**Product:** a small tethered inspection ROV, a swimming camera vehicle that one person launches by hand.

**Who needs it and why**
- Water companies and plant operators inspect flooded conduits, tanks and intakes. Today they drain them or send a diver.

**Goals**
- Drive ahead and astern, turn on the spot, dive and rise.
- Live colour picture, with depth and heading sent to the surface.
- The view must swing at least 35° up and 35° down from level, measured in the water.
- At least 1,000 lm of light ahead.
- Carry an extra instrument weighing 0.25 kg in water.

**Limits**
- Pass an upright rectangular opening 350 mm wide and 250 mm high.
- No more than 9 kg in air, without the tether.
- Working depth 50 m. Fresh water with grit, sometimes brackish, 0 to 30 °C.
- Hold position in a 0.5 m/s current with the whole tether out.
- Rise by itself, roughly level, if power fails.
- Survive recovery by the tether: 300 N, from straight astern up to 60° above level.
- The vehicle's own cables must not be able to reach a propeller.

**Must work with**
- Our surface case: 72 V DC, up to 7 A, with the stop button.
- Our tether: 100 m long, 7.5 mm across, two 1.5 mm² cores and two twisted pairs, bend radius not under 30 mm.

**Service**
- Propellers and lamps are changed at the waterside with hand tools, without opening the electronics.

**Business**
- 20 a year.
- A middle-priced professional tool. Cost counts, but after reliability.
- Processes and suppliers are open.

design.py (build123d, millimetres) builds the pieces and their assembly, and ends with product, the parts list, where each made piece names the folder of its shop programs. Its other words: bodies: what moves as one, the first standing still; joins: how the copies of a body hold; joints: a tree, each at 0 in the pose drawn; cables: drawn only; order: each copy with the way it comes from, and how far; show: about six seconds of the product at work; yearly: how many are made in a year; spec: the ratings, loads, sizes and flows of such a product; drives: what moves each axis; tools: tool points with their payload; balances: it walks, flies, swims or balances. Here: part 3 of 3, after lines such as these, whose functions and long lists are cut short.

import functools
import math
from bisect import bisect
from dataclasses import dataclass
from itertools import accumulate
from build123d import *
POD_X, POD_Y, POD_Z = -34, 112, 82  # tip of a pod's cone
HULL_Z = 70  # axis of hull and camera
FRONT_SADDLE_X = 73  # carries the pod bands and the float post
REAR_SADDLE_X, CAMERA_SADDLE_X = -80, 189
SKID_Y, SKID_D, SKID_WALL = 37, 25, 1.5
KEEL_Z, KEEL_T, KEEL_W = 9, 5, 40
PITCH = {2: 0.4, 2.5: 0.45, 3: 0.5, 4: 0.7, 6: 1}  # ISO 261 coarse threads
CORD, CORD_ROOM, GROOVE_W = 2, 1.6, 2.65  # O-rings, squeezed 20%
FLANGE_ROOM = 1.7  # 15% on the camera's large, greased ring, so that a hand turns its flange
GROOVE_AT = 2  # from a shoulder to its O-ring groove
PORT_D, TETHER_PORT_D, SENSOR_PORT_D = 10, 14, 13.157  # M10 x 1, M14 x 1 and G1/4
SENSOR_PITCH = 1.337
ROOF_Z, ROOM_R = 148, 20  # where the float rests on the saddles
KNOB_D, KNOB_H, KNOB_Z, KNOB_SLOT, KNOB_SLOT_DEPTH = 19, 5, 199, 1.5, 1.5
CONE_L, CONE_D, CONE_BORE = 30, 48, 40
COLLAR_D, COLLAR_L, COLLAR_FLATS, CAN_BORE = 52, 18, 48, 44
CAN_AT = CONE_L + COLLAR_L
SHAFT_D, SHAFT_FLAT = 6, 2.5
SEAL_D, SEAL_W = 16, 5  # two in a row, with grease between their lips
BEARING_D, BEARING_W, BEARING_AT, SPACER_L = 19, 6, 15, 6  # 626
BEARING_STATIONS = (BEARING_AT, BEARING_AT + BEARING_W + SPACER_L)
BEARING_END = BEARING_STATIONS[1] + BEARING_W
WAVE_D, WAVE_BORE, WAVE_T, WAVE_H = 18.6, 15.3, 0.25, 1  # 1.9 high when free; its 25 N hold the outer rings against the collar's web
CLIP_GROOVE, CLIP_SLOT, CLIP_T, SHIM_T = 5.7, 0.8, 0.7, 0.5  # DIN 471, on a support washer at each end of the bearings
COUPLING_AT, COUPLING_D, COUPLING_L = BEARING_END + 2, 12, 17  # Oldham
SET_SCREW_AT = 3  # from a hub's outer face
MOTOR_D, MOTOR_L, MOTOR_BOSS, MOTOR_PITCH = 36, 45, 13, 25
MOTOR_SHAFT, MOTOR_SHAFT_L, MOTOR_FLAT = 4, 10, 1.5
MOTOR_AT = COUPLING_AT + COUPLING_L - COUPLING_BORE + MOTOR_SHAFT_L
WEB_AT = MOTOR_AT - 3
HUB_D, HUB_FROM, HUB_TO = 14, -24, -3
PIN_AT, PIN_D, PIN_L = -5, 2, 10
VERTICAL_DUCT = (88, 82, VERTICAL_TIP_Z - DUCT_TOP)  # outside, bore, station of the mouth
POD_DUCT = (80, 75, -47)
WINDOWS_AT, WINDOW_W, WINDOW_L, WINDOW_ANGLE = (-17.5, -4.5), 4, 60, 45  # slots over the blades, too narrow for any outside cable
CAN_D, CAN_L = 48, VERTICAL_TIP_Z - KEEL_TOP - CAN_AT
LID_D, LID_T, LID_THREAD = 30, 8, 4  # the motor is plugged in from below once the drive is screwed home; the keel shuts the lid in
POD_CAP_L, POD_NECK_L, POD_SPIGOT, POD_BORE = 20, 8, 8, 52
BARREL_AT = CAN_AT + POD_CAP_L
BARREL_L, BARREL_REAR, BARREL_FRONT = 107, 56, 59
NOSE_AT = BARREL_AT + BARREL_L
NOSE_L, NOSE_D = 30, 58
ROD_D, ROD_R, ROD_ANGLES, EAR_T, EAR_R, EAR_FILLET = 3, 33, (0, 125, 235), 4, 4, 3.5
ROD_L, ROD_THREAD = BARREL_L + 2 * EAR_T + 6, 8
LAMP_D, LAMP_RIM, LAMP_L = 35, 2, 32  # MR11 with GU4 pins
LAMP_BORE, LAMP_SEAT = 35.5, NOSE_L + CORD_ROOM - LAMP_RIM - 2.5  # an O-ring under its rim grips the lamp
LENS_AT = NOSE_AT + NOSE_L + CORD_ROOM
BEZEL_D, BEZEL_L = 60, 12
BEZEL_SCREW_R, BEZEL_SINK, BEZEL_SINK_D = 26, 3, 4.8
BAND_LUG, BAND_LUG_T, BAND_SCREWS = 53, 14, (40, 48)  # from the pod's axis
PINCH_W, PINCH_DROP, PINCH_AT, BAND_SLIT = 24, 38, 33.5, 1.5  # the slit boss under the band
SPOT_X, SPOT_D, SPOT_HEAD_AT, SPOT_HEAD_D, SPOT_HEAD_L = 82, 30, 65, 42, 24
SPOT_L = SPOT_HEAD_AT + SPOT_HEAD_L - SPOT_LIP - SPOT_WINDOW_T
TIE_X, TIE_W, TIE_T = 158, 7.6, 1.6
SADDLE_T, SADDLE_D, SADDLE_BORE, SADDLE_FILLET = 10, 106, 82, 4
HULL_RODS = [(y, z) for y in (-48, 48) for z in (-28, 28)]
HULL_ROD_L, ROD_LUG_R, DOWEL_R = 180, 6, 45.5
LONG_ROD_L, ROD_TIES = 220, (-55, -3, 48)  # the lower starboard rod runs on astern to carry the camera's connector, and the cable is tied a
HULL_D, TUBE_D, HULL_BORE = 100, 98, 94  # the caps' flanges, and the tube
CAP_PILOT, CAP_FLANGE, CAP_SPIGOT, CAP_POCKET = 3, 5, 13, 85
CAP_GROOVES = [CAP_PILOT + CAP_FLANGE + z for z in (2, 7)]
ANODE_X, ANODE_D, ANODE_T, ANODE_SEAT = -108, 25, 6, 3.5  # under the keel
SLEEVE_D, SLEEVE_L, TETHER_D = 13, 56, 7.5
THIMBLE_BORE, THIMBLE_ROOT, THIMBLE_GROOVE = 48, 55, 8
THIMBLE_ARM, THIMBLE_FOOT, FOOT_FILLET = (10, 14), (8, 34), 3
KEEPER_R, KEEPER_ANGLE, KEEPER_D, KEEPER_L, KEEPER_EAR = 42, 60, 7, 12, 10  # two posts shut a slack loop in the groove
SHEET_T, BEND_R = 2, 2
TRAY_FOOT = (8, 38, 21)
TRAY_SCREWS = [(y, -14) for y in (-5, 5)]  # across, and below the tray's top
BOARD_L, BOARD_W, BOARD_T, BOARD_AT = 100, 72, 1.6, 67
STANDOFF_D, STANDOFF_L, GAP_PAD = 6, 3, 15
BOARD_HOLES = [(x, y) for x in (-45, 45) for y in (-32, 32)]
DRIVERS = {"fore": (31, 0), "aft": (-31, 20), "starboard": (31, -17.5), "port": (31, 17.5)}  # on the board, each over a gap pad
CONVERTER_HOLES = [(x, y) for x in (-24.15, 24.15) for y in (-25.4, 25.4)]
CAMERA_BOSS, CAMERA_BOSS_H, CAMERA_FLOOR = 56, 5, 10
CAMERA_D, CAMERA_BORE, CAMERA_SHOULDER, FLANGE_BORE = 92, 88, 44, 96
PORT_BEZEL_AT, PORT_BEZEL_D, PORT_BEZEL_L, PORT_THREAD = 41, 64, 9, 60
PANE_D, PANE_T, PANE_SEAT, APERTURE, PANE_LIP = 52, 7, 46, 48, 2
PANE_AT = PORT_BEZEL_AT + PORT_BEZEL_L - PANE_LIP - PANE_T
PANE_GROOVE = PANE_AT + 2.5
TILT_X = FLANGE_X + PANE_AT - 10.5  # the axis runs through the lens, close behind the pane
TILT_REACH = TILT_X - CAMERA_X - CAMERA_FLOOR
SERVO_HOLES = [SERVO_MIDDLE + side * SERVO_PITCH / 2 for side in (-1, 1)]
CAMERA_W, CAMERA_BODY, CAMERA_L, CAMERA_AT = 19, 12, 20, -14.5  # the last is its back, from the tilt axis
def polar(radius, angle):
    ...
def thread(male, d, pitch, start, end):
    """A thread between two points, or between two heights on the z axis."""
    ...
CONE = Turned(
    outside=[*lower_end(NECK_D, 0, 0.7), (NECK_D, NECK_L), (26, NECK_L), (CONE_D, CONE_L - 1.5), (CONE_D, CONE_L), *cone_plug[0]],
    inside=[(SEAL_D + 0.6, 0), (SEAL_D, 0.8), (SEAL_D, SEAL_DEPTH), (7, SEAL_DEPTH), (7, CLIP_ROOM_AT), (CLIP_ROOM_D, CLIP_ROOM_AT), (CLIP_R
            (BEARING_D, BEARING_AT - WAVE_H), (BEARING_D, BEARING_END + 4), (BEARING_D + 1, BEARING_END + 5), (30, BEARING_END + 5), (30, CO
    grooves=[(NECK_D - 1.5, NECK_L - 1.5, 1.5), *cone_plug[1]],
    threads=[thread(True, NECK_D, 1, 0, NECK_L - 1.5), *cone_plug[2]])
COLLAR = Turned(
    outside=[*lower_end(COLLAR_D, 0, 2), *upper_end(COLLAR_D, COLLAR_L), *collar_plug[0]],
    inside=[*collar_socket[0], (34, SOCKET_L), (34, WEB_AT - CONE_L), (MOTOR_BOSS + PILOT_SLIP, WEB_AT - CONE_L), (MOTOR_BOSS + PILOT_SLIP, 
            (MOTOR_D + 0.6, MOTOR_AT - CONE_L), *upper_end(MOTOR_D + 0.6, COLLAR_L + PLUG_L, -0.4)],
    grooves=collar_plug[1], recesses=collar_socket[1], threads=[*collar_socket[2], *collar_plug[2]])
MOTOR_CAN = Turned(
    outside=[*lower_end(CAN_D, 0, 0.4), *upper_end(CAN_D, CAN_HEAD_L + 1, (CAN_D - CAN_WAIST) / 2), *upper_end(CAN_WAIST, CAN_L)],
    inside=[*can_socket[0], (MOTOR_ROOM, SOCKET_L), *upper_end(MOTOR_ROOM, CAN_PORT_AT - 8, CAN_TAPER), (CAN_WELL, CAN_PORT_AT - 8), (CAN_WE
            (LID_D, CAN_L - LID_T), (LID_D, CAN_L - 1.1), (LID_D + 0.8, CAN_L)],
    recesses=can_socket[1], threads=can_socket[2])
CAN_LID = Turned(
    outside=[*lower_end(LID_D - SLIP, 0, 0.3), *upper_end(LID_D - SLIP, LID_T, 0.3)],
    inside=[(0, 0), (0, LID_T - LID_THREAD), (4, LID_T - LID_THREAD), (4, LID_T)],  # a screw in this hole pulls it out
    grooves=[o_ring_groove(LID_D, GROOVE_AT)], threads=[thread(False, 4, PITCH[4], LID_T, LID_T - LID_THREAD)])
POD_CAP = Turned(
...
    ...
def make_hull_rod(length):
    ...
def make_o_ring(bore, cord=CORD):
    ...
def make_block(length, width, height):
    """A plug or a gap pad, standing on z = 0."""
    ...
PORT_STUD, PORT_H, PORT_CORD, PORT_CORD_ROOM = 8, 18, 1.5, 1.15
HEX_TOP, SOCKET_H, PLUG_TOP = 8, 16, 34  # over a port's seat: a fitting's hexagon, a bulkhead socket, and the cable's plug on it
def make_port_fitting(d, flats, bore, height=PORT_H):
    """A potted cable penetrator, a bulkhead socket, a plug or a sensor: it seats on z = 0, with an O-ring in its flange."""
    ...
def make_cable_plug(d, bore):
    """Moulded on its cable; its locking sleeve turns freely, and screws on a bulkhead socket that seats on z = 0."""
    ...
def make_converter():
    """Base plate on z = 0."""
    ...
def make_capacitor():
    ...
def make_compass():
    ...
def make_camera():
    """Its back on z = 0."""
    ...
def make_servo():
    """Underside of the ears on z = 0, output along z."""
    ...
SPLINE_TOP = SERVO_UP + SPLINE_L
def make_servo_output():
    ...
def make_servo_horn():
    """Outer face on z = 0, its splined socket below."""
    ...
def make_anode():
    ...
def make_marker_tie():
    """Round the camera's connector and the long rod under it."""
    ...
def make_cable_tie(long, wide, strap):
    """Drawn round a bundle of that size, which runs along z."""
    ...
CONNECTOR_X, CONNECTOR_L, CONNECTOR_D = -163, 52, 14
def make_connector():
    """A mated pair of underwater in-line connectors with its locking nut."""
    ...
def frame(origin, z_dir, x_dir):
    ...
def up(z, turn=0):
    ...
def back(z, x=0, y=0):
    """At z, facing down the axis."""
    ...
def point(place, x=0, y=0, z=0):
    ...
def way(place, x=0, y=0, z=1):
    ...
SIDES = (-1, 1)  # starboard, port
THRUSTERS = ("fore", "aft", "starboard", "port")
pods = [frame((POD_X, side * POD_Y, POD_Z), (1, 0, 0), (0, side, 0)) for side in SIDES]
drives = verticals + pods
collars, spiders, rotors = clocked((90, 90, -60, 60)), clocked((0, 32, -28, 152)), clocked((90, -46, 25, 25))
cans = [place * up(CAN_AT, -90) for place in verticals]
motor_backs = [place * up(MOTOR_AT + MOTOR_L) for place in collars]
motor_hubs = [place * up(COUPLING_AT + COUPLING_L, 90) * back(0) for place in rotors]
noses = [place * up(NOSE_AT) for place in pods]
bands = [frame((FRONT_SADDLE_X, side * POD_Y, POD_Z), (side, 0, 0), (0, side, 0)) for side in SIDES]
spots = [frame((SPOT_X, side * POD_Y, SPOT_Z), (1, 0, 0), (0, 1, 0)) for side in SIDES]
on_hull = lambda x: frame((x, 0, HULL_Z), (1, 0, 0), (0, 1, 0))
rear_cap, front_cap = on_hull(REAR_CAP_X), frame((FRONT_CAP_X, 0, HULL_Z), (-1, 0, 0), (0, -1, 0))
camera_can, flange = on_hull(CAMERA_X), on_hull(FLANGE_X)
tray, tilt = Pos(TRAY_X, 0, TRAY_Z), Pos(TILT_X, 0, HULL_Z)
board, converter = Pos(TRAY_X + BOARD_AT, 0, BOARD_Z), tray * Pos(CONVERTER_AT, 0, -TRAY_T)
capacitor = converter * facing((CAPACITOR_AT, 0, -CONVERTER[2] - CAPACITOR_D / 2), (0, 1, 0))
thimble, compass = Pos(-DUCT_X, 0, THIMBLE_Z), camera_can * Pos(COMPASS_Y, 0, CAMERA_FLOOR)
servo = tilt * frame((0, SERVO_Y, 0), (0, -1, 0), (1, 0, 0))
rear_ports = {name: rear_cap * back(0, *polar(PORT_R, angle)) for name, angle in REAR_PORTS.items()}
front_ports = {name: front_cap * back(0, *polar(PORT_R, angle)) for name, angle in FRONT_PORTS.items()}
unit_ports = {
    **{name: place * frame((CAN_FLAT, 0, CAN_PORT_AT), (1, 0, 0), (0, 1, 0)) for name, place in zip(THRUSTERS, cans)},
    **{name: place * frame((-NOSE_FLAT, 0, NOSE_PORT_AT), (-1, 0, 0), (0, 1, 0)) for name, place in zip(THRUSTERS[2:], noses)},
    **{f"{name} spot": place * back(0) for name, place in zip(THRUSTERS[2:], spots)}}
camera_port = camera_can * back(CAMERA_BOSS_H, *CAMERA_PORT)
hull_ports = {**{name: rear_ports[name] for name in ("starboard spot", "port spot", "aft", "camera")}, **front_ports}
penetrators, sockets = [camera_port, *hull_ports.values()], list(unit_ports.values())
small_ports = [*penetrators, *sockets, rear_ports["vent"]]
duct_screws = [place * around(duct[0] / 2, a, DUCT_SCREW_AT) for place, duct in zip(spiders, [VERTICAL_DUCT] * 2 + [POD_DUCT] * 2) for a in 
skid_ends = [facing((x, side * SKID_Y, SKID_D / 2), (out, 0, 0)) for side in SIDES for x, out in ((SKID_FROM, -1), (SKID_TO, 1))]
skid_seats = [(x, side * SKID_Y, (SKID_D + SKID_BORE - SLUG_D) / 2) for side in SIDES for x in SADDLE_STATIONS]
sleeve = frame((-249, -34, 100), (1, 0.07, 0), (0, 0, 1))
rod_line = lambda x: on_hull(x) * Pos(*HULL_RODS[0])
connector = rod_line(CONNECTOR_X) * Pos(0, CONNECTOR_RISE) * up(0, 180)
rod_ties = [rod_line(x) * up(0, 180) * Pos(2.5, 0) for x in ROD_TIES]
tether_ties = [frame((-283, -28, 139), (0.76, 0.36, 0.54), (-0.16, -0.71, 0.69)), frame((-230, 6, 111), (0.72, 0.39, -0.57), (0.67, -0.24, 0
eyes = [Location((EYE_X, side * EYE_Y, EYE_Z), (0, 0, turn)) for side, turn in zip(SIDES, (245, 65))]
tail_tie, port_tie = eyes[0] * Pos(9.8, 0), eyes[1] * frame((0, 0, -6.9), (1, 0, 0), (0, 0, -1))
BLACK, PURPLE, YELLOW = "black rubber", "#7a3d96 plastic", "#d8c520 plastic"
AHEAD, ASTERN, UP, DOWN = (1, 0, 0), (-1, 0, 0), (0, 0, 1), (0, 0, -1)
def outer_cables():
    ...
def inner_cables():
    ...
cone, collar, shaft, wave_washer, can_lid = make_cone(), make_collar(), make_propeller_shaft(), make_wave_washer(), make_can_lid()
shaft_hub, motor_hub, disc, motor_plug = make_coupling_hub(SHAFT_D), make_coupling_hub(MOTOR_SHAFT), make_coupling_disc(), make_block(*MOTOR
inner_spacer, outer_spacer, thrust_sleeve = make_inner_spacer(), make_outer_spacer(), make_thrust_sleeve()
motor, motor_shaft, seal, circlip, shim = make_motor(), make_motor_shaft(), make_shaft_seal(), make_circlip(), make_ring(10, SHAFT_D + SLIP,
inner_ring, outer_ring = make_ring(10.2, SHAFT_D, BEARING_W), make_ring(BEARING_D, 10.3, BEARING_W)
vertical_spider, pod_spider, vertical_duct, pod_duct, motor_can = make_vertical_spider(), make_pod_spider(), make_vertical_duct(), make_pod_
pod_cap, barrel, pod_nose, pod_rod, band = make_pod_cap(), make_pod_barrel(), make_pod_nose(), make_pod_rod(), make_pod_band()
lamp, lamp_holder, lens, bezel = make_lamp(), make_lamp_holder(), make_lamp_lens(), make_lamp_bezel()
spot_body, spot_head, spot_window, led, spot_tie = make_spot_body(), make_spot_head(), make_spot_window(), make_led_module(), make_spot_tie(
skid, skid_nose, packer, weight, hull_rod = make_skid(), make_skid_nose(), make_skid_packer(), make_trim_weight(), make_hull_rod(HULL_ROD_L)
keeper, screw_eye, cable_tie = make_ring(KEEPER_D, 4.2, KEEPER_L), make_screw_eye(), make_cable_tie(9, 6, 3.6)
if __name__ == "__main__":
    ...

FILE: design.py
    m2x4, m2x6, m25x16, m3x6, m3x20 = (make_cap_screw(*size) for size in ((2, 4), (2, 6), (2.5, 16), (3, 6), (3, 20)))
    m4x14, m4x16, m4x20, m4x25 = (make_cap_screw(4, length) for length in (14, 16, 20, 25))
    button3x6, button3x8, button4x10, button4x16 = (make_button_screw(*size) for size in ((3, 6), (3, 8), (4, 10), (4, 16)))
    short_set, long_set, gap_pad = make_set_screw(3), make_set_screw(4), make_block(GAP_PAD, GAP_PAD, STANDOFF_L)
    dome3, dome4, lock_nut, washer, standoff = make_dome_nut(3, 5.5, 5.2, 6, 3.6), make_dome_nut(4, 7, 6.6, 9.6, 7.2), make_lock_nut(), make_ring(9, 4.3, 0.8), make_ring(STANDOFF_D, 3.2, STANDOFF_L)
    drive_pin, dowel, penetrator = make_pin(PIN_D, PIN_L), make_pin(3, 6), make_port_fitting(PORT_D, 13, 6.1)
    unit_socket, cable_plug = make_port_fitting(PORT_D, 13, 6.1, SOCKET_H), make_cable_plug(PORT_D, 6.1)
    ring24, ring40, port_ring = make_o_ring(24), make_o_ring(40), make_o_ring(PORT_D, PORT_CORD)
    skid_ring, lid_ring, cone_ring, collar_ring, barrel_ring, hull_ring = (  # stretched on their grooves
        make_o_ring(bore - CORD_ROOM - CORD) for bore in (SKID_BORE, LID_D, CONE_BORE, CAN_BORE, POD_BORE, HULL_BORE))

    in_groove, on_face, rod_ends = GROOVE_AT + GROOVE_W / 2, PORT_CORD_ROOM / 2, (REAR_SADDLE_X - SADDLE_T / 2, FRONT_SADDLE_X + SADDLE_T / 2)
    assembly = Compound(children=[
        Pos(0, 0, KEEL_Z) * make_keel(),  # Keel-1
        make_float(),  # Float-1
        Pos(FRONT_SADDLE_X, 0, ROOF_Z) * make_float_liner(),  # Float liner-1
        Pos(FRONT_SADDLE_X, 0, ROOF_Z) * make_float_post(),  # Float post-1
        Pos(FRONT_SADDLE_X, 0, KNOB_Z) * Rot(0, 0, 35) * make_float_screw(),  # Float screw-1
        on_hull(FRONT_SADDLE_X) * make_front_saddle(),  # Front saddle-1
        on_hull(REAR_SADDLE_X) * make_rear_saddle(),  # Rear saddle-1
        on_hull(CAMERA_SADDLE_X) * make_camera_saddle(),  # Camera saddle-1
        *[back(KEEL_Z, x, y) * button4x10 for x, y in KEEL_HOLES],  # Keel screw
        *[Pos(0, side * SKID_Y, SKID_D / 2) * skid for side in SIDES],  # Skid
        *[p * skid_nose for p in skid_ends],  # Skid nose
        *[p * up(-in_groove) * skid_ring for p in skid_ends],  # Skid ring
        *[frame(seat, AHEAD, DOWN) * packer for seat in skid_seats if seat[0] != CAMERA_SADDLE_X],  # Skid packer
        *[frame(seat, AHEAD, DOWN) * weight for seat in skid_seats if seat[0] == CAMERA_SADDLE_X],  # Trim weight
        *[back(z, x, y) * m4x20 for x, y, z in skid_seats],  # Skid screw
        back(KEEL_Z, ANODE_X) * make_anode(),  # Anode-1
        back(KEEL_Z - ANODE_SEAT, ANODE_X) * button4x10,  # Anode screw-1
        thimble * make_tether_thimble(),  # Tether thimble-1
        *[rear_cap * back(-THIMBLE_FOOT[0], x, y) * m4x14 for x, y in THIMBLE_BOSSES],  # Thimble screw
        *[thimble * Pos(x, y, THIMBLE_DECK) * keeper for x, y in KEEPERS],  # Keeper sleeve
        *[thimble * Pos(x, y, THIMBLE_DECK + KEEPER_L) * m4x16 for x, y in KEEPERS],  # Keeper screw
        # thrusters: fore, aft, starboard, port
        *[p * cone for p in drives],  # Cone
        *[p * up(CONE_L + in_groove) * cone_ring for p in drives],  # Cone ring
        *[p * up(s) * seal for p in drives for s in (0, SEAL_W)],  # Shaft seal
        *[p * up(CONE_L) * collar for p in collars],  # Collar
        *[p * up(CAN_AT + in_groove) * collar_ring for p in drives],  # Collar ring
        *[p * up(MOTOR_AT) * motor for p in collars],  # Motor
        *[p * up(MOTOR_AT, 90) * motor_shaft for p in rotors],  # Motor shaft
        *[p * motor_plug for p in motor_backs],  # Motor plug
        *[p * back(WEB_AT, side * MOTOR_PITCH / 2) * m3x6 for p in collars for side in SIDES],  # Motor screw
        *[p * up(COUPLING_AT) * shaft_hub for p in rotors],  # Coupling
        *[p * up(COUPLING_AT + COUPLING_L / 2) * disc for p in rotors],  # Coupling disc
        *[p * motor_hub for p in motor_hubs],  # Coupling hub
        *[p * around(SHAFT_FLAT + 3, 0, COUPLING_AT + SET_SCREW_AT) * short_set for p in rotors],  # Shaft set screw
        *[p * around(MOTOR_FLAT + 4, 0, SET_SCREW_AT) * long_set for p in motor_hubs],  # Motor set screw
        *[p * shaft for p in rotors],  # Propeller shaft
        *[p * up(s) * inner_ring for p in rotors for s in BEARING_STATIONS],  # Bearing inner ring
        *[p * up(s) * outer_ring for p in drives for s in BEARING_STATIONS],  # Bearing outer ring
        *[p * up(BEARING_AT + BEARING_W) * inner_spacer for p in rotors],  # Inner spacer
        *[p * up(BEARING_AT + BEARING_W) * outer_spacer for p in drives],  # Outer spacer
        *[p * up(BEARING_END) * thrust_sleeve for p in drives],  # Thrust sleeve
        *[p * up(BEARING_AT - WAVE_H) * wave_washer for p in drives],  # Wave washer
        *[p * up(s) * shim for p in rotors for s in (BEARING_AT - SHIM_T, BEARING_END)],  # Clip washer
        *[p * up(s) * circlip for p in rotors for s in (BEARING_AT - SHIM_T - CLIP_T, BEARING_END + SHIM_T)],  # Shaft clip
        *[p * around(-PIN_L / 2, 0, PIN_AT) * drive_pin for p in rotors],  # Drive pin
        rotors[0] * make_fore_propeller(),  # Fore propeller-1
        rotors[1] * make_aft_propeller(),  # Aft propeller-1
        rotors[2] * make_starboard_propeller(),  # Starboard propeller-1
        rotors[3] * make_port_propeller(),  # Port propeller-1
        *[p * back(HUB_FROM) * washer for p in rotors],  # Propeller washer
        *[p * back(HUB_FROM - 0.8) * dome4 for p in rotors],  # Propeller nut
        *[p * vertical_spider for p in spiders[:2]],  # Vertical spider
        *[p * pod_spider for p in spiders[2:]],  # Pod spider
        *[p * vertical_duct for p in spiders[:2]],  # Vertical duct
        *[p * up(0, -WINDOW_ANGLE) * pod_duct for p in spiders[2:]],  # Pod duct
        *[p * button3x6 for p in duct_screws],  # Duct screw
        *[p * motor_can for p in cans],  # Motor can
        *[p * up(CAN_L - LID_T) * can_lid for p in cans],  # Can lid
        *[p * up(CAN_L - LID_T + in_groove) * lid_ring for p in cans],  # Lid ring
        # pods: starboard, port
        *[p * up(CAN_AT) * pod_cap for p in pods],  # Pod cap
        *[p * up(BARREL_AT) * barrel for p in pods],  # Pod barrel
        *[p * pod_nose for p in noses],  # Pod nose
        *[p * up(s) * barrel_ring for p in pods for s in (BARREL_AT + in_groove, NOSE_AT - in_groove)],  # Barrel ring
        *[p * Pos(*polar(ROD_R, a), BARREL_AT - (ROD_L - BARREL_L) / 2) * pod_rod for p in pods for a in ROD_ANGLES],  # Pod rod
        *[p * back(BARREL_AT - EAR_T, *polar(ROD_R, a)) * dome3 for p in pods for a in ROD_ANGLES],  # Rear rod nut
        *[p * Pos(*polar(ROD_R, a), EAR_T) * dome3 for p in noses for a in ROD_ANGLES],  # Front rod nut
        *[p * band for p in bands],  # Pod band
        *[p * facing((PINCH_W / 2, -PINCH_AT, 0), (1, 0, 0)) * m3x20 for p in bands],  # Pinch screw
        *[Pos(FRONT_SADDLE_X, y, POD_Z + BAND_LUG_T / 2) * m4x25 for y in ARM_SCREWS],  # Band screw
        *[p * up(LAMP_SEAT + 1.25) * make_o_ring(32) for p in noses],  # Lamp ring
        *[p * up(LENS_AT, 90) * lamp for p in pods],  # Lamp
        *[p * up(LENS_AT - LAMP_L, 90) * lamp_holder for p in pods],  # Lamp holder
        *[p * up(NOSE_L + CORD_ROOM / 2) * ring40 for p in noses],  # Lens ring
        *[p * up(LENS_AT) * lens for p in pods],  # Lamp lens
        *[p * up(NOSE_L) * bezel for p in noses],  # Lamp bezel
        *[p * Pos(x, y, NOSE_L + BEZEL_L - BEZEL_SINK) * m25x16 for p in noses for x, y in BEZEL_SCREWS],  # Bezel screw
        *[p * spot_body for p in spots],  # Spot body
        *[p * up(SPOT_L) * led for p in spots],  # Spot LED
        *[p * up(SPOT_L - CORD_ROOM / 2) * ring24 for p in spots],  # Spot ring
        *[p * up(SPOT_L) * spot_window for p in spots],  # Spot window
        *[p * up(SPOT_HEAD_AT) * spot_head for p in spots],  # Spot head
        *[frame((TIE_X + TIE_W / 2, side * POD_Y, POD_Z), AHEAD, (0, 1, 0)) * spot_tie for side in SIDES],  # Spot tie
        # hull
        rear_cap * up(CAP_PILOT + CAP_FLANGE) * make_hull_tube(),  # Hull tube-1
        rear_cap * make_rear_cap(),  # Rear cap-1
        front_cap * make_front_cap(),  # Front cap-1
        *[p * up(z + GROOVE_W / 2) * hull_ring for p in (rear_cap, front_cap) for z in CAP_GROOVES],  # Hull ring
        *[p * back(CAP_PILOT + DOWEL_DEPTH, 0, DOWEL_R) * dowel for p in (rear_cap, front_cap)],  # Cap dowel
        *[on_hull(sum(rod_ends) / 2 + HULL_ROD_L / 2) * Pos(y, z) * hull_rod for y, z in HULL_RODS[1:]],  # Hull rod
        rod_line(sum(rod_ends) / 2 + HULL_ROD_L / 2) * make_hull_rod(LONG_ROD_L),  # Long rod-1
        *[facing((x, y, HULL_Z + z), n) * washer for x, n in zip(rod_ends, (ASTERN, AHEAD)) for y, z in HULL_RODS],  # Rod washer
        *[facing((x, y, HULL_Z + z), n) * up(0.8) * lock_nut for x, n in zip(rod_ends, (ASTERN, AHEAD)) for y, z in HULL_RODS],  # Rod nut
        *[p * penetrator for p in penetrators],  # Penetrator
        *[p * unit_socket for p in sockets],  # Unit socket
        *[p * cable_plug for p in sockets],  # Cable plug
        *[p * up(on_face) * port_ring for p in small_ports],  # Port ring
        rear_ports["vent"] * make_port_fitting(PORT_D, 13, 0, 10),  # Test plug-1
        rear_ports["tether"] * make_port_fitting(TETHER_PORT_D, 16, TETHER_D + 0.1, SOCKET_H),  # Tether penetrator-1
        rear_ports["tether"] * make_cable_plug(TETHER_PORT_D, TETHER_D + 0.1),  # Tether plug-1
        rear_ports["tether"] * up(on_face) * make_o_ring(TETHER_PORT_D, PORT_CORD),  # Tether ring-1
        rear_ports["depth"] * make_port_fitting(SENSOR_PORT_D, 16, 0, 26),  # Depth sensor-1
        rear_ports["depth"] * up(on_face) * make_o_ring(13, PORT_CORD),  # Sensor ring-1
        tray * make_tray(),  # Tray-1
        *[tray * facing((TRAY_FOOT[0], y, z), AHEAD) * m4x14 for y, z in TRAY_SCREWS],  # Tray screw
        converter * make_converter(),  # Converter-1
        *[tray * Pos(x, y, -SINK) * button3x8 for x, y in CONVERTER_SCREWS],  # Converter screw
        capacitor * make_capacitor(),  # Input capacitor-1
        *[tray * Pos(x, y) * standoff for x, y in BOARD_SCREWS],  # Standoff
        *[tray * Pos(BOARD_AT + x, y) * gap_pad for x, y in DRIVERS.values()],  # Gap pad
        board * make_control_board(),  # Control board-1
        *[board * Pos(x, y, BOARD_T) * button3x8 for x, y in BOARD_HOLES],  # Board screw
        # camera
        camera_can * make_camera_can(),  # Camera can-1
        *[camera_can * back(-SADDLE_T, x, y) * button4x16 for x, y in CAMERA_SCREWS],  # Can screw
        flange * up(in_groove) * make_o_ring(FLANGE_BORE - FLANGE_ROOM - CORD),  # Flange ring-1
        flange * make_nose_flange(),  # Nose flange-1
        flange * up(PANE_GROOVE + GROOVE_W / 2) * make_o_ring(PANE_D - 1),  # Pane ring-1
        flange * up(PANE_AT) * make_pane(),  # Pane-1
        flange * up(PORT_BEZEL_AT) * make_port_bezel(),  # Port bezel-1
        Pos(TILT_X - TILT_REACH, 0, HULL_Z) * make_camera_bracket(),  # Camera bracket-1
        *[camera_can * Pos(x, y, CAMERA_FLOOR + SHEET_T) * button3x6 for x, y in BRACKET_SCREWS],  # Bracket screw
        servo * make_servo(),  # Tilt servo-1
        servo * make_servo_output(),  # Servo output-1
        servo * up(SPLINE_TOP + HORN_WEB) * make_servo_horn(),  # Servo horn-1
        *[servo * back(0, x) * m2x4 for x in SERVO_HOLES],  # Servo screw
        tilt * make_camera_cradle(),  # Camera cradle-1
        tilt * facing((0, CHEEK[0], 0), (0, -1, 0)) * m2x6,  # Spline screw-1
        on_hull(TILT_X + CAMERA_AT) * make_camera(),  # Camera-1
        *[on_hull(TILT_X + CAMERA_AT) * back(-CRADLE_T, y, z) * m2x6 for y, z in CAMERA_HOLES],  # Camera screw
        compass * make_compass(),  # Compass-1
        *[camera_can * Pos(x, y, CAMERA_FLOOR + 2.5) * m2x6 for x, y in COMPASS_SCREWS],  # Compass screw
        # on the cables
        sleeve * make_tether_sleeve(),  # Tether sleeve-1
        connector * make_connector(),  # Camera connector-1
        connector * up(CONNECTOR_L - 5) * make_marker_tie(),  # Marker tie-1
        *[p * cable_tie for p in (*rod_ties, port_tie)],  # Cable tie
        *[p * make_cable_tie(2 * TETHER_D, TETHER_D, 7.6) for p in tether_ties],  # Tether tie
        tail_tie * make_cable_tie(16, 6.5, 4.8),  # Tail tie-1
        *[p * screw_eye for p in eyes],  # Tie eye
    ])


# ================================================================ product
ALU, STAINLESS = "aluminium 6061-T6", "stainless steel 316"
SATIN, DARK, ORANGE = "anodised aluminium", "dark grey anodised aluminium", "#f4581c paint"


def made(name, material, finish, threads=()):
    entry = {"folder": name.lower().replace(" ", "_"), "material": material, "finish": finish}
    return {name: {**entry, "threads": list(threads)} if threads else entry}


def bought(what, *names, **facts):
    return {name: {"bought": what, **facts} for name in names}


def port_fitting(d, pitch, grams, *more):
    return {"material": "aluminium", "finish": DARK, "grams": grams, "threads": [thread(True, d, pitch, 0, -PORT_STUD), *more]}


def sleeve_thread(male, d):
    """Between a bulkhead socket and its plug's locking sleeve."""
    return thread(male, d + 1, 0.75, HEX_TOP + 1, SOCKET_H)


def copies(name, *numbers):
    return [f"{name}-{n}" for n in numbers]


def put(names, source=None, travel=30, **more):
    step = {"put": [names] if isinstance(names, str) else list(names), **more}
    return {**step, "from": list(source), "travel": travel} if source else step


def port_steps(place):
    """A penetrator or a bulkhead socket, with its O-ring. The housings are clipped on its cores once these are through the port."""
    fitting = f"Unit socket-{sockets.index(place) + 1}" if place in sockets else f"Penetrator-{penetrators.index(place) + 1}"
    return [put(f"Port ring-{small_ports.index(place) + 1}", way(place), 10), put(fitting, way(place), 12)]


def drive_steps(k):
    """Motor, shaft line, cone, spider, propeller and duct of thruster k, as a group."""
    n, out, into, side = k + 1, way(drives[k], z=-1), way(drives[k]), way(rotors[k], 1, 0, 0)
    kind, m = ("Vertical", n) if k < 2 else ("Pod", n - 2)
    bearing = lambda j: [f"Bearing inner ring-{2 * k + j}", f"Bearing outer ring-{2 * k + j}"]
    return [
        {"group": f"cone {n}", "steps": [
            put(f"Cone-{n}"), put(f"Shaft seal-{2 * n}", out, 16), put(f"Shaft seal-{2 * n - 1}", out, 12), put(f"Cone ring-{n}", into, 16), put(f"Wave washer-{n}", into, 35)]},
        {"group": f"drive {n}", "steps": [
            put([f"Motor-{n}", f"Motor shaft-{n}"]), put([f"Coupling hub-{n}", f"Coupling disc-{n}", f"Coupling-{n}"], out, 15), put(f"Motor set screw-{n}", way(motor_hubs[k], 1, 0, 0), 10),
            put(f"Propeller shaft-{n}", out, 12), put(f"Shaft set screw-{n}", side, 10), put(f"Collar-{n}", out, 100),
            put(copies("Motor screw", 2 * k + 1, 2 * k + 2), out, 30), put(f"Collar ring-{n}", into, 70), put(f"Shaft clip-{2 * n}", out, 70), put(f"Clip washer-{2 * n}", out, 70),
            put(f"Thrust sleeve-{n}", out, 90), put(bearing(2), out, 70), put([f"Inner spacer-{n}", f"Outer spacer-{n}"], out, 65), put(bearing(1), out, 55),
            put(f"Clip washer-{2 * n - 1}", out, 50), put(f"Shaft clip-{2 * n - 1}", out, 50),
            put(f"@cone {n}", out, 80), put(f"{kind} spider-{m}", out, 45), put(f"Drive pin-{n}", side, 15), put(f"{THRUSTERS[k].capitalize()} propeller-1", out, 30),
            put(f"Propeller washer-{n}", out, 10), put(f"Propeller nut-{n}", out, 10), put(f"{kind} duct-{m}", out, 60),
            *[put(f"Duct screw-{3 * k + j + 1}", way(duct_screws[3 * k + j]), 10) for j in range(3)]]}]


def vertical_steps(k):
    n = k + 1
    return [
        *drive_steps(k), {"group": f"lid {n}", "steps": [put(f"Can lid-{n}"), put(f"Lid ring-{n}", UP, 10)]},
        {"group": f"{THRUSTERS[k]} thruster", "steps": [
            put(f"Motor can-{n}"), *[put("Tether thimble-1", DOWN, 75)] * k, *port_steps(unit_ports[THRUSTERS[k]]),
            put(f"@drive {n}", UP, 80), put(f"Motor plug-{n}", DOWN, 40), put(f"@lid {n}", DOWN, 12)]}]


def pod_steps(k):
    n, name = k + 1, THRUSTERS[k + 2]
    three = lambda what: copies(what, *range(3 * k + 1, 3 * k + 4))
    return [
        *drive_steps(k + 2),
        {"group": f"lamp {n}", "steps": [put(f"Lamp-{n}"), put(f"Lamp holder-{n}", ASTERN, 10)]},
        {"group": f"nose {n}", "steps": [
            put(f"Pod nose-{n}"), *port_steps(unit_ports[name]), put(f"Barrel ring-{2 * n}", ASTERN, 10), put(f"Lamp ring-{n}", AHEAD, 10), put(f"@lamp {n}", AHEAD, 50), put(f"Lens ring-{n}", AHEAD, 10),
            put(f"Lamp lens-{n}", AHEAD, 10), put(f"Lamp bezel-{n}", AHEAD, 30), put(copies("Bezel screw", *range(4 * k + 1, 4 * k + 5)), AHEAD, 25)]},
        {"group": f"spot {n}", "steps": [
            put(f"Spot body-{n}"), *port_steps(unit_ports[f"{name} spot"]), put(f"Spot LED-{n}", AHEAD, 30), put(f"Spot ring-{n}", AHEAD, 10),
            put(f"Spot window-{n}", AHEAD, 10), put(f"Spot head-{n}", AHEAD, 30)]},
        {"group": f"{name} pod", "steps": [
            put(f"Pod barrel-{n}"), put(f"Pod band-{n}", ASTERN, 55), put(f"Pinch screw-{n}", (0, SIDES[k], 0), 25),
            {"group": f"cap {n}", "steps": [put(f"Pod cap-{n}"), put(f"Barrel ring-{2 * n - 1}", AHEAD, 10), put(f"@drive {n + 2}", ASTERN, 80), put(f"Motor plug-{n + 2}", AHEAD, 10)]},
            put(f"@cap {n}", ASTERN, 60),
            put(f"@nose {n}", AHEAD, 20), put(three("Pod rod"), AHEAD, 130), put(three("Front rod nut"), AHEAD, 8),
            *[put(nut, path=[[-8, 0, 0], way(pods[k], *polar(25, a), 0)]) for nut, a in zip(three("Rear rod nut"), ROD_ANGLES)],
            put(f"@spot {n}", UP, 20), put(f"Spot tie-{n}", in_place="tied")]}]


four, skid_copies = range(1, 5), lambda name, k: copies(name, *range(3 * k + 1, 3 * k + 4))
# Service: the float lifts off after one screw and the two ties at its tail. Propellers, lamps and camera then come off the standing vehicle, a pod after two plugs and two screws,
# a vertical thruster after one plug and four screws (the aft one with the thimble, after its two), and the trim weights after one each. With the aft thruster and the rear saddle unscrewed
# and the rear cap's cables unplugged, that cap is prised off and draws the tray 140 astern, where the three front leads are unplugged outside the tube.
order = [
    *vertical_steps(0), *vertical_steps(1), *pod_steps(0), *pod_steps(1),
    {"group": "electronics", "steps": [
        put("Rear cap-1"), put(copies("Hull ring", 1), AHEAD, 20), put(copies("Hull ring", 2), AHEAD, 20), put("Cap dowel-1", ASTERN, 10),
        put("Tether ring-1", ASTERN, 10), put("Tether penetrator-1", ASTERN, 12), put("Sensor ring-1", ASTERN, 10), put("Depth sensor-1", ASTERN, 12),
        *[step for name in ("starboard spot", "port spot", "aft", "camera") for step in port_steps(hull_ports[name])],
        put(f"Port ring-{len(small_ports)}", ASTERN, 10), put("Test plug-1", ASTERN, 12),
        put("Tray-1", AHEAD, 20), put(copies("Tray screw", 1, 2), AHEAD, 20), put("Converter-1", DOWN, 20), put(copies("Converter screw", *four), UP, 12), put("Input capacitor-1", DOWN, 15),
        put(copies("Gap pad", *four), UP, 10), put(copies("Standoff", *four), UP, 10), put("Control board-1", UP, 15), put(copies("Board screw", *four), UP, 12)]},
    {"group": "front cap", "steps": [
        put("Front cap-1"), put(copies("Hull ring", 3), ASTERN, 20), put(copies("Hull ring", 4), ASTERN, 20), put("Cap dowel-2", AHEAD, 10),
        *[step for place in front_ports.values() for step in port_steps(place)]]},
    {"group": "port", "steps": [put("Nose flange-1"), put("Pane ring-1", AHEAD, 12), put("Pane-1", AHEAD, 15), put("Port bezel-1", AHEAD, 15)]},
    {"group": "tilt unit", "steps": [
        put("Camera bracket-1"), put(["Tilt servo-1", "Servo output-1"], (0, 1, 0), 20), put(copies("Servo screw", 1, 2), (0, 1, 0), 25), put("Servo horn-1", (0, -1, 0), 10),
        put("Camera cradle-1", (0, -1, 0), 10), put("Spline screw-1", (0, -1, 0), 25), put("Camera-1", (0, -1, 0), 25), put(copies("Camera screw", 1, 2), ASTERN, 10)]},
    {"group": "camera", "steps": [
        put("Camera can-1"), *port_steps(camera_port), put("Flange ring-1", AHEAD, 20), put("Compass-1", AHEAD, 55), put(copies("Compass screw", 1, 2), AHEAD, 55),
        put("@tilt unit", AHEAD, 55), put(copies("Bracket screw", 1, 2), AHEAD, 80), put("@port", AHEAD, 45), put("Camera saddle-1", ASTERN, 10), put(copies("Can screw", 1, 2, 3), ASTERN, 20)]},
    *[{"group": f"skid nose {n}", "steps": [put(f"Skid nose-{n}"), put(f"Skid ring-{n}", way(skid_ends[n - 1], z=-1), 10)]} for n in four],
    *[{"group": f"skid {k + 1}", "steps": [
        put(f"Skid-{k + 1}"), put(f"Skid packer-{2 * k + 1}", ASTERN, 35), put(f"Skid packer-{2 * k + 2}", AHEAD, 240), put(f"Trim weight-{k + 1}", AHEAD, 120),
        put(f"@skid nose {2 * k + 1}", ASTERN, 15), put(f"@skid nose {2 * k + 2}", AHEAD, 15)]} for k in (0, 1)],
    {"group": "hull", "steps": [
        put("Hull tube-1"), put("@electronics", ASTERN, 130), put("@front cap", AHEAD, 20), put("Rear saddle-1", ASTERN, 35), put("Front saddle-1", AHEAD, 30),
        put([*copies("Hull rod", 1, 2, 3), "Long rod-1"], AHEAD, 220), put(copies("Rod washer", *four), ASTERN, 52), put(copies("Rod nut", *four), ASTERN, 52),
        put(copies("Rod washer", *range(5, 9)), AHEAD, 12), put(copies("Rod nut", *range(5, 9)), AHEAD, 12), put("Float post-1", UP, 15)]},
    {"group": "float", "steps": [put("Float-1"), put("Float liner-1", UP, 60), put(copies("Tie eye", 1, 2), DOWN, 20)]},
    put("Keel-1"), put("Anode-1", DOWN, 10), put("Anode screw-1", DOWN, 15), put("@hull", UP, 30), put(copies("Keel screw", *four), DOWN, 15), put("@camera", UP, 30), put(copies("Keel screw", 5, 6), DOWN, 15),
    put("@fore thruster", UP, 140), put(copies("Keel screw", *range(7, 11)), DOWN, 15), put("@aft thruster", ASTERN, 60),
    *[put(f"Thimble screw-{k + 1}", path=[[-30, 0, 0], [0, 60 * side, 0]]) for k, side in enumerate(SIDES)],
    put(copies("Keel screw", *range(11, 15)), DOWN, 15), put(copies("Keeper sleeve", 1, 2), UP, 18), put(copies("Keeper screw", 1, 2), UP, 20),
    *[step for k in (0, 1) for step in (put(f"@skid {k + 1}", DOWN, 30), put(skid_copies("Skid screw", k), DOWN, 30))],
    *[step for k, name in enumerate(THRUSTERS[2:]) for step in (put(f"@{name} pod", path=[[0, 0, 3], [0, 60 * SIDES[k], 0]]), put(copies("Band screw", 2 * k + 1, 2 * k + 2), UP, 30))],
    *[put(f"Cable plug-{n}", way(sockets[n - 1]), 9) for n in (1, 2, 5, 6)], put("Tether plug-1", ASTERN, 9),
    *[put(f"Cable plug-{n}", path=[way(sockets[n - 1], z=9), [-20, 0, 0], [0, 0, 130]]) for n in (3, 4)],
    put("Tether sleeve-1", ASTERN, 60), put("Camera connector-1", ASTERN, 60), put(["Marker tie-1", *copies("Cable tie", 1, 2, 3)], in_place="tied"), put(copies("Tether tie", 1, 2), in_place="tied"),
    put("@float", UP, 100), put("Float screw-1", UP, 20), put(["Tail tie-1", "Cable tie-4"], in_place="tied")]

MOTOR = "brushless DC motor 36 x 45, inner rotor, 14 poles, neodymium, 24 V, 58 W, 2.4 A, 0.13 N m at 3300 rpm"
SERVO = "wing servo 8 g, 23.5 x 8 x 16.8, metal gears, ball bearings, 180 degrees, 0.18 N m"
OLDHAM = "Oldham coupling 12 x 17, blind bores 6 and 4, 0.5 N m, for 0.2 of offset"
tapped = lambda d, places, depth: [thread(False, d, PITCH[d], (x, y, 0), (x, y, depth)) for x, y in places]

product = {
    "name": "Tethered inspection ROV",
    "yearly": 20,
    "pieces": {
        **made("Float", "foam", "#d9f024 paint"),  # closed-cell PVC foam of 130 kg/m3 under epoxy paint, without a glass skin
        **made("Float liner", ALU, SATIN), **made("Tether thimble", ALU, DARK), **made("Can lid", ALU, SATIN, CAN_LID.threads),
        **made("Float post", STAINLESS, "stainless steel", FLOAT_POST.threads),
        **made("Float screw", STAINLESS, "stainless steel", FLOAT_SCREW.threads),
        **made("Front saddle", ALU, DARK), **made("Rear saddle", ALU, DARK), **made("Camera saddle", ALU, DARK), **made("Keel", ALU, DARK),
        **made("Skid", ALU, SATIN), **made("Skid nose", ALU, SATIN), **made("Skid packer", ALU, SATIN), **made("Trim weight", "brass C360", "black paint"),  # epoxy keeps the brass off the skid

        **made("Cone", ALU, DARK, CONE.threads), **made("Collar", ALU, SATIN, COLLAR.threads), **made("Motor can", ALU, SATIN, MOTOR_CAN.threads),
        **made("Propeller shaft", STAINLESS, "stainless steel"),
        **made("Inner spacer", STAINLESS, "stainless steel"), **made("Outer spacer", ALU, "aluminium"), **made("Thrust sleeve", ALU, "aluminium"),
        **made("Vertical spider", ALU, SATIN, spider_outline(VERTICAL_DUCT[1]).threads), **made("Pod spider", ALU, SATIN, spider_outline(POD_DUCT[1]).threads),
        **made("Vertical duct", ALU, SATIN), **made("Pod duct", ALU, SATIN),
        **{name: entry for thruster in THRUSTERS for name, entry in made(f"{thruster.capitalize()} propeller", "PA12", ORANGE).items()},
        **made("Pod cap", ALU, SATIN, POD_CAP.threads), **made("Pod barrel", ALU, SATIN), **made("Pod nose", ALU, SATIN), **made("Pod band", ALU, DARK),
        **made("Pod rod", STAINLESS, "stainless steel"), **made("Lamp bezel", ALU, SATIN), **made("Lamp lens", "acrylic", "clear"),
        **made("Spot body", ALU, SATIN, SPOT_BODY.threads), **made("Spot head", ALU, "polished aluminium", SPOT_HEAD.threads), **made("Spot window", "acrylic", "clear"),
        **made("Hull tube", ALU, SATIN), **made("Rear cap", ALU, SATIN), **made("Front cap", ALU, SATIN),
        **made("Tray", ALU, "aluminium"), **made("Control board", "FR4", "green"),
        **made("Camera can", ALU, DARK, CAMERA_CAN.threads), **made("Nose flange", ALU, "polished aluminium", NOSE_FLANGE.threads),
        **made("Port bezel", ALU, "polished aluminium", PORT_BEZEL.threads), **made("Pane", "acrylic", "clear"),
        **made("Camera bracket", "aluminium 5052-H32", "aluminium"), **made("Camera cradle", "PA12", "black plastic"),
        **made("Tether sleeve", "acetal (POM)", "white plastic"),
        **bought(MOTOR, "Motor", material="steel", finish="zinc steel", grams=207, threads=tapped(3, [(side * MOTOR_PITCH / 2, 0) for side in SIDES], 4.5)),
        **bought(MOTOR, "Motor shaft", material="steel", finish="steel", grams=3),
        **bought("plug, 3 poles, 5 A, with crimp contacts and a latch", "Motor plug", material="pa66", finish="white plastic", grams=0.6),
        **bought(OLDHAM, "Coupling", material="aluminium", finish="aluminium", grams=1.6, threads=[thread(False, 3, PITCH[3], (COUPLING_D / 2, 0, SET_SCREW_AT), (SHAFT_D / 2, 0, SET_SCREW_AT))]),
        **bought(OLDHAM, "Coupling hub", material="aluminium", finish="aluminium", grams=1.8,
                 threads=[thread(False, 3, PITCH[3], (COUPLING_D / 2, 0, SET_SCREW_AT), (MOTOR_SHAFT / 2, 0, SET_SCREW_AT))]),
        **bought(OLDHAM, "Coupling disc", material="acetal", finish="black plastic", grams=0.5),
        **bought("wave spring washer for bearing 626, 18.6 x 15.3 x 0.25, 25 N", "Wave washer", material="spring steel", finish="bright steel", grams=0.172, flexible=True),
        **bought(SERVO, "Tilt servo", material="aluminium", finish=DARK, grams=7.6),
        **bought(SERVO, "Servo output", material="steel", finish="steel", grams=0.4, threads=[thread(False, 2, PITCH[2], SPLINE_TOP, SPLINE_TOP - 4)]),
        **bought("BEARING 626", "Bearing inner ring", "Bearing outer ring"),
        **bought("pressure shaft seal 6 x 16 x 5, FKM, stainless spring, 10 bar", "Shaft seal", material="rubber FKM", finish="black rubber", grams=1.9),
        **bought("shaft circlip DIN 471 6 x 0.7, groove 5.7 x 0.8", "Shaft clip", material="spring steel", finish="blackened spring steel", grams=0.14, flexible=True),
        **bought("support washer 6 x 10 x 0.5, stainless", "Clip washer", material="stainless steel", finish="stainless steel", grams=0.2),
        **bought("round spacer M3 x 3, bore 3.2, outside 6, nylon", "Standoff", material="pa66", finish="white plastic", grams=0.07),
        **bought("round spacer M4 x 12, bore 4.2, outside 7, anodised aluminium", "Keeper sleeve", material="aluminium", finish=DARK, grams=0.8),
        **bought("closed screw eye 2.5 x 16, eye 6, wood thread, A4", "Tie eye", material="stainless steel 316", finish="stainless steel", grams=1.5),
        **bought("thermal gap pad 15 x 15 x 3.5, soft silicone, 3 W/m K", "Gap pad", material="silicone rubber", finish="grey", grams=2.2),
        **bought("electrolytic capacitor 220 uF 100 V, 12.5 x 25", "Input capacitor", material="aluminium", finish="black plastic", grams=4.5),
        **bought("zinc anode, disc 25 x 6, for an M4 screw", "Anode", material="zinc", finish="zinc", grams=18),
        **bought("reflector lamp MR11 GU4, LED 12 V 5 W, 450 lm", "Lamp", material="glass", finish="chrome", grams=18),
        **bought("lamp holder GU4, ceramic, 12 V 2 A", "Lamp holder", material="ceramic", finish="white", grams=4),
        **bought("LED spot module 20 x 24 with driver and reflector, 12 V 3 W, 280 lm", "Spot LED", material="aluminium", finish="chrome", grams=12),
        **bought("colour micro camera 19 x 19 with M12 lens, balanced video, 12 V 1 W", "Camera", material="abs", finish="black plastic", grams=8, threads=tapped(2, CAMERA_HOLES, 4)),
        **bought("DC-DC converter module, half brick, 36 to 75 V in, 24 V 350 W out, fused, with overcurrent and thermal cut-outs", "Converter", material="aluminium", finish="black plastic", grams=85,
                 threads=tapped(3, CONVERTER_HOLES, -6)),
        **bought("compass and inertial sensor module, I2C, 5 V 0.1 W", "Compass", material="FR4", finish="blue plastic", grams=4),
        **bought("bulkhead pressure sensor G1/4, 0 to 10 bar, 1 to 5 V out, 12 V 0.1 W", "Depth sensor", **{**port_fitting(SENSOR_PORT_D, SENSOR_PITCH, 32), "material": "stainless steel", "finish": "stainless steel"}),
        **bought("potted cable penetrator M10 x 1, 30 bar", "Penetrator", **port_fitting(PORT_D, 1, 6)),
        **bought("underwater bulkhead socket M10 x 1, 6 poles, 5 A, 30 bar", "Unit socket", **port_fitting(PORT_D, 1, 7, sleeve_thread(True, PORT_D))),
        **bought("underwater cable plug with locking sleeve, 6 poles, 5 A, 30 bar", "Cable plug", material="polyurethane", finish=BLACK, grams=6, threads=[sleeve_thread(False, PORT_D)]),
        **bought("underwater bulkhead socket M14 x 1, 6 poles, 10 A, 30 bar", "Tether penetrator", **port_fitting(TETHER_PORT_D, 1, 12, sleeve_thread(True, TETHER_PORT_D))),
        **bought("underwater cable plug with locking sleeve, 6 poles, 10 A, 30 bar", "Tether plug", material="polyurethane", finish=BLACK, grams=10, threads=[sleeve_thread(False, TETHER_PORT_D)]),
        **bought("vacuum test plug M10 x 1, 30 bar", "Test plug", **port_fitting(PORT_D, 1, 6)),
        **bought("underwater in-line cable connector, 8 poles, 30 bar", "Camera connector", material="stainless steel", finish="grey", grams=28),
        **bought("domed lock nut M4 with nylon insert, DIN 986, A4", "Propeller nut", material="stainless steel 316", finish="stainless steel", grams=1.8, threads=[thread(False, 4, PITCH[4], 0, 7.2)]),
        **bought("servo horn, single arm, for the 4 spline", "Servo horn", material="pa66", finish="white plastic", grams=0.3),
        **bought("black nylon cable tie, 7.6 wide, 540 N", "Spot tie", material="pa66", finish="black plastic", grams=4),
        **bought("black nylon cable tie, 4.8 wide, 220 N", "Tail tie", material="pa66", finish="black plastic", grams=0.5),
        **bought("black nylon cable tie, 3.6 wide, 180 N", "Cable tie", material="pa66", finish="black plastic", grams=0.3),
        **bought("white nylon cable tie, 7.6 wide, 540 N", "Tether tie", material="pa66", finish="white plastic", grams=1.4),
        **bought("blue nylon cable tie, 3.6 wide, 180 N", "Marker tie", material="pa66", finish="#1f8fc4 plastic", grams=0.4),
        **{name: {"bought": f"ORING {size}", "material": "rubber NBR"} for name, size in {
            "Cone ring": "36x2", "Collar ring": "40x2", "Lens ring": "40x2", "Barrel ring": "48x2", "Spot ring": "24x2", "Hull ring": "90x2", "Flange ring": "92x2",
            "Pane ring": "51x2", "Lid ring": "26x2", "Lamp ring": "32x2", "Skid ring": "18x2", "Port ring": "10x1.5", "Tether ring": "14x1.5", "Sensor ring": "13x1.5"}.items()},
        **{name: {"bought": size, "material": "stainless steel 316", "finish": "stainless steel"} for size, names in {
            "ISO4762 M2x4": ["Servo screw"], "ISO4762 M2x6": ["Spline screw", "Camera screw", "Compass screw"], "ISO4762 M2.5x16": ["Bezel screw"], "ISO4762 M3x6": ["Motor screw"],
            "ISO4762 M3x20": ["Pinch screw"], "ISO4762 M4x14": ["Tray screw", "Thimble screw"], "ISO4762 M4x16": ["Keeper screw"], "ISO4762 M4x20": ["Skid screw"], "ISO4762 M4x25": ["Band screw"],
            "ISO7380 M3x6": ["Duct screw", "Bracket screw"], "ISO7380 M3x8": ["Converter screw", "Board screw"], "ISO7380 M4x10": ["Keel screw", "Anode screw"], "ISO7380 M4x16": ["Can screw"],
            "ISO4026 M3x3": ["Shaft set screw"], "ISO4026 M3x4": ["Motor set screw"],
            "DIN1587 M3": ["Rear rod nut", "Front rod nut"], "ISO10511 M4": ["Rod nut"], "ISO7089 M4": ["Propeller washer", "Rod washer"],
            "ISO2338 2x10": ["Drive pin"], "ISO2338 3x6": ["Cap dowel"], "ROD M4x180": ["Hull rod"], "ROD M4x220": ["Long rod"]}.items() for name in names}},
    "bodies": {
        "frame": ["Keel-1"],
        **{f"{name} propeller": [
            f"{name.capitalize()} propeller-1", *[copy for piece in ("Bearing inner ring", "Clip washer", "Shaft clip") for copy in copies(piece, 2 * k + 1, 2 * k + 2)],
            *[f"{piece}-{k + 1}" for piece in ("Propeller shaft", "Motor shaft", "Coupling", "Coupling disc", "Coupling hub", "Shaft set screw", "Motor set screw", "Inner spacer",
                                               "Drive pin", "Propeller washer", "Propeller nut")]]
           for k, name in enumerate(THRUSTERS)},
        "camera": ["Camera cradle-1", "Camera-1", "Servo output-1", "Servo horn-1", "Spline screw-1", *copies("Camera screw", 1, 2)]},
    "joins": [  # screws in metal and the spiders' threads also have medium threadlocker, which is not listed
        *[[f"Shaft seal-{n}", f"Cone-{(n + 1) // 2}", "press"] for n in range(1, 9)],
        *[[f"Motor plug-{n}", f"Motor-{n}", "press"] for n in four],  # spring contacts and a latch
        *[[f"Drive pin-{n}", f"Propeller shaft-{n}", "press"] for n in four],  # a light m6 fit; the hub shuts it in
        *[[f"Gap pad-{n}", "Tray-1", "glue"] for n in four],  # self-adhesive, and squeezed by the board
        *[[piece, "Float-1", "glue"] for piece in ("Float liner-1", "Tie eye-1", "Tie eye-2")], ["Input capacitor-1", "Converter-1", "glue"],
        *[[f"Skid ring-{n}", piece, "press"] for n in four for piece in (f"Skid nose-{n}", f"Skid-{(n + 1) // 2}")],  # squeezed rubber that a hand pulls out
        *[join for n in (1, 2) for join in (
            [f"Pod band-{n}", f"Pod barrel-{n}", "clamp"], [f"Spot tie-{n}", f"Spot head-{n}", "tie"], [f"Spot tie-{n}", f"Pod nose-{n}", "tie"],
            [f"Lamp holder-{n}", f"Lamp-{n}", "press"],  # spring contacts on its pins
            [f"Lamp-{n}", f"Lamp ring-{n}", "press"], [f"Lamp ring-{n}", f"Pod nose-{n}", "press"])],  # squeezed rubber, with the lens in front
        ["Cap dowel-1", "Rear cap-1", "press"], ["Cap dowel-2", "Front cap-1", "press"],  # a light m6 fit; the saddle shuts it in
        ["Servo horn-1", "Servo output-1", "press"],  # a spline, held on by its screw
        ["Marker tie-1", "Camera connector-1", "tie"], *[[tie, "Long rod-1", "tie"] for tie in ("Marker tie-1", *copies("Cable tie", 1, 2, 3))],
        ["Tail tie-1", "Tie eye-1", "linked"], ["Cable tie-4", "Tie eye-2", "linked"]],
    "joints": [
        *[{"name": f"{name} thruster", "type": "hinge", "on": "frame", "moves": f"{name} propeller", "at": point(place, z=BEARING_AT), "axis": way(place)} for name, place in zip(THRUSTERS, drives)],
        {"name": "camera tilt", "type": "hinge", "on": "frame", "moves": "camera", "at": point(tilt), "axis": [0, 1, 0], "range": [-90, 90]}],
    "drives": [  # the drivers limit each motor to 3.3 A; a propeller gives about 15 N at the rated torque
        *[{"joint": f"{name} thruster", "by": [f"Motor-{k + 1}", f"Motor shaft-{k + 1}"], "rated": 0.13, "peak": 0.18, "speed": 3300 * 6, "brake": False} for k, name in enumerate(THRUSTERS)],
        {"joint": "camera tilt", "by": ["Tilt servo-1", "Servo output-1"], "rated": 0.06, "peak": 0.18, "speed": 60, "brake": False}],
    "tools": [{"on": "Keel-1", "at": [CAMERA_SADDLE_X, 0, KEEL_Z], "payload_kg": 0.25}],  # in water, with packers in place of the trim weights
    "balances": True,  # it swims, to a depth of 50 m
    # Rails: 72 V, 7 A from the surface through the tether to the converter; 100 m of 1.5 mm2 cores (2.3 ohm) leave 56 V at its full 350 W.
    #   The surface case's stop button and fuse open this rail, and so cut all drives.
    #   24 V, 14.5 A from the converter to the control board (shunt; 10.7 A with everything on). There it parts into six fast fuses, each of which that current opens: 4 A for each bridge,
    #   2 A for the regulators of lamps (12 V, 2 A), servo (5 V, 2 A) and camera (12 V, 0.5 A), and 0.5 A for the logic's own 5 and 3.3 V, which feed nothing outside the hull.
    # Fore, aft, starboard and port motors: 24 V, 2.4 A (3.3 A peak), each from its own DRV8316 three-phase bridge in 3x PWM mode, commutated without sensors, by three cores of its black cable; the watchdog turns the drivers off when commands cease.
    # Pod lamps (12 V, 0.4 A each, two more cores of the pod cables) and spot lamps (12 V, 0.25 A each, the flank cables): each has its own high-side switch and a PTC of 0.75 or 0.5 A.
    # Tilt servo (5 V, 0.8 A, a timer output), camera (12 V, 0.1 A, video to the tether's first pair) and compass (5 V, I2C): the purple cable, behind PTCs of 0.75 A on 5 V and 0.2 A on 12 V.
    # Depth sensor (the camera's 12 V, ahead of its PTC; an analogue input): a lead in the hull. Humidity and temperature: on the board. Commands: RS-485 on the tether's second pair.
    "cables": [*outer_cables(), *inner_cables()],
    "order": order,
    "show": [
        {"light": True, "move": {"camera tilt": 55}, "seconds": 1},
        {"move": {"fore thruster": -1080, "aft thruster": 1080}, "seconds": 1.4, "steady": True},  # dive
        {"move": {"starboard thruster": 1080, "port thruster": -1080, "camera tilt": -55}, "seconds": 2, "steady": True},  # ahead
        {"move": {"starboard thruster": 1800, "port thruster": -360, "camera tilt": 0}, "seconds": 1, "steady": True},  # turn
        {"move": {"fore thruster": 0, "aft thruster": 0}, "seconds": 1.2, "steady": True}],  # rise
    "spec": {
        "grams": 7600,
        "volts": 72, "watts": 400, "ip": 68,
        "loads": [  # the tether's pull: from astern on the drum, and from 60 degrees above on the far side of the upper lip
            {"on": "Tether thimble-1", "newtons": 300, "way": [-1, 0, 0], "at": point(thimble, THIMBLE_ROOT / 2)},
            {"on": "Tether thimble-1", "newtons": 300, "way": way(thimble, -polar(1, 60)[0], 0, polar(1, 60)[1]), "at": point(thimble, -lip_flare(0)[0], 0, lip_flare(0)[1])}]},
}
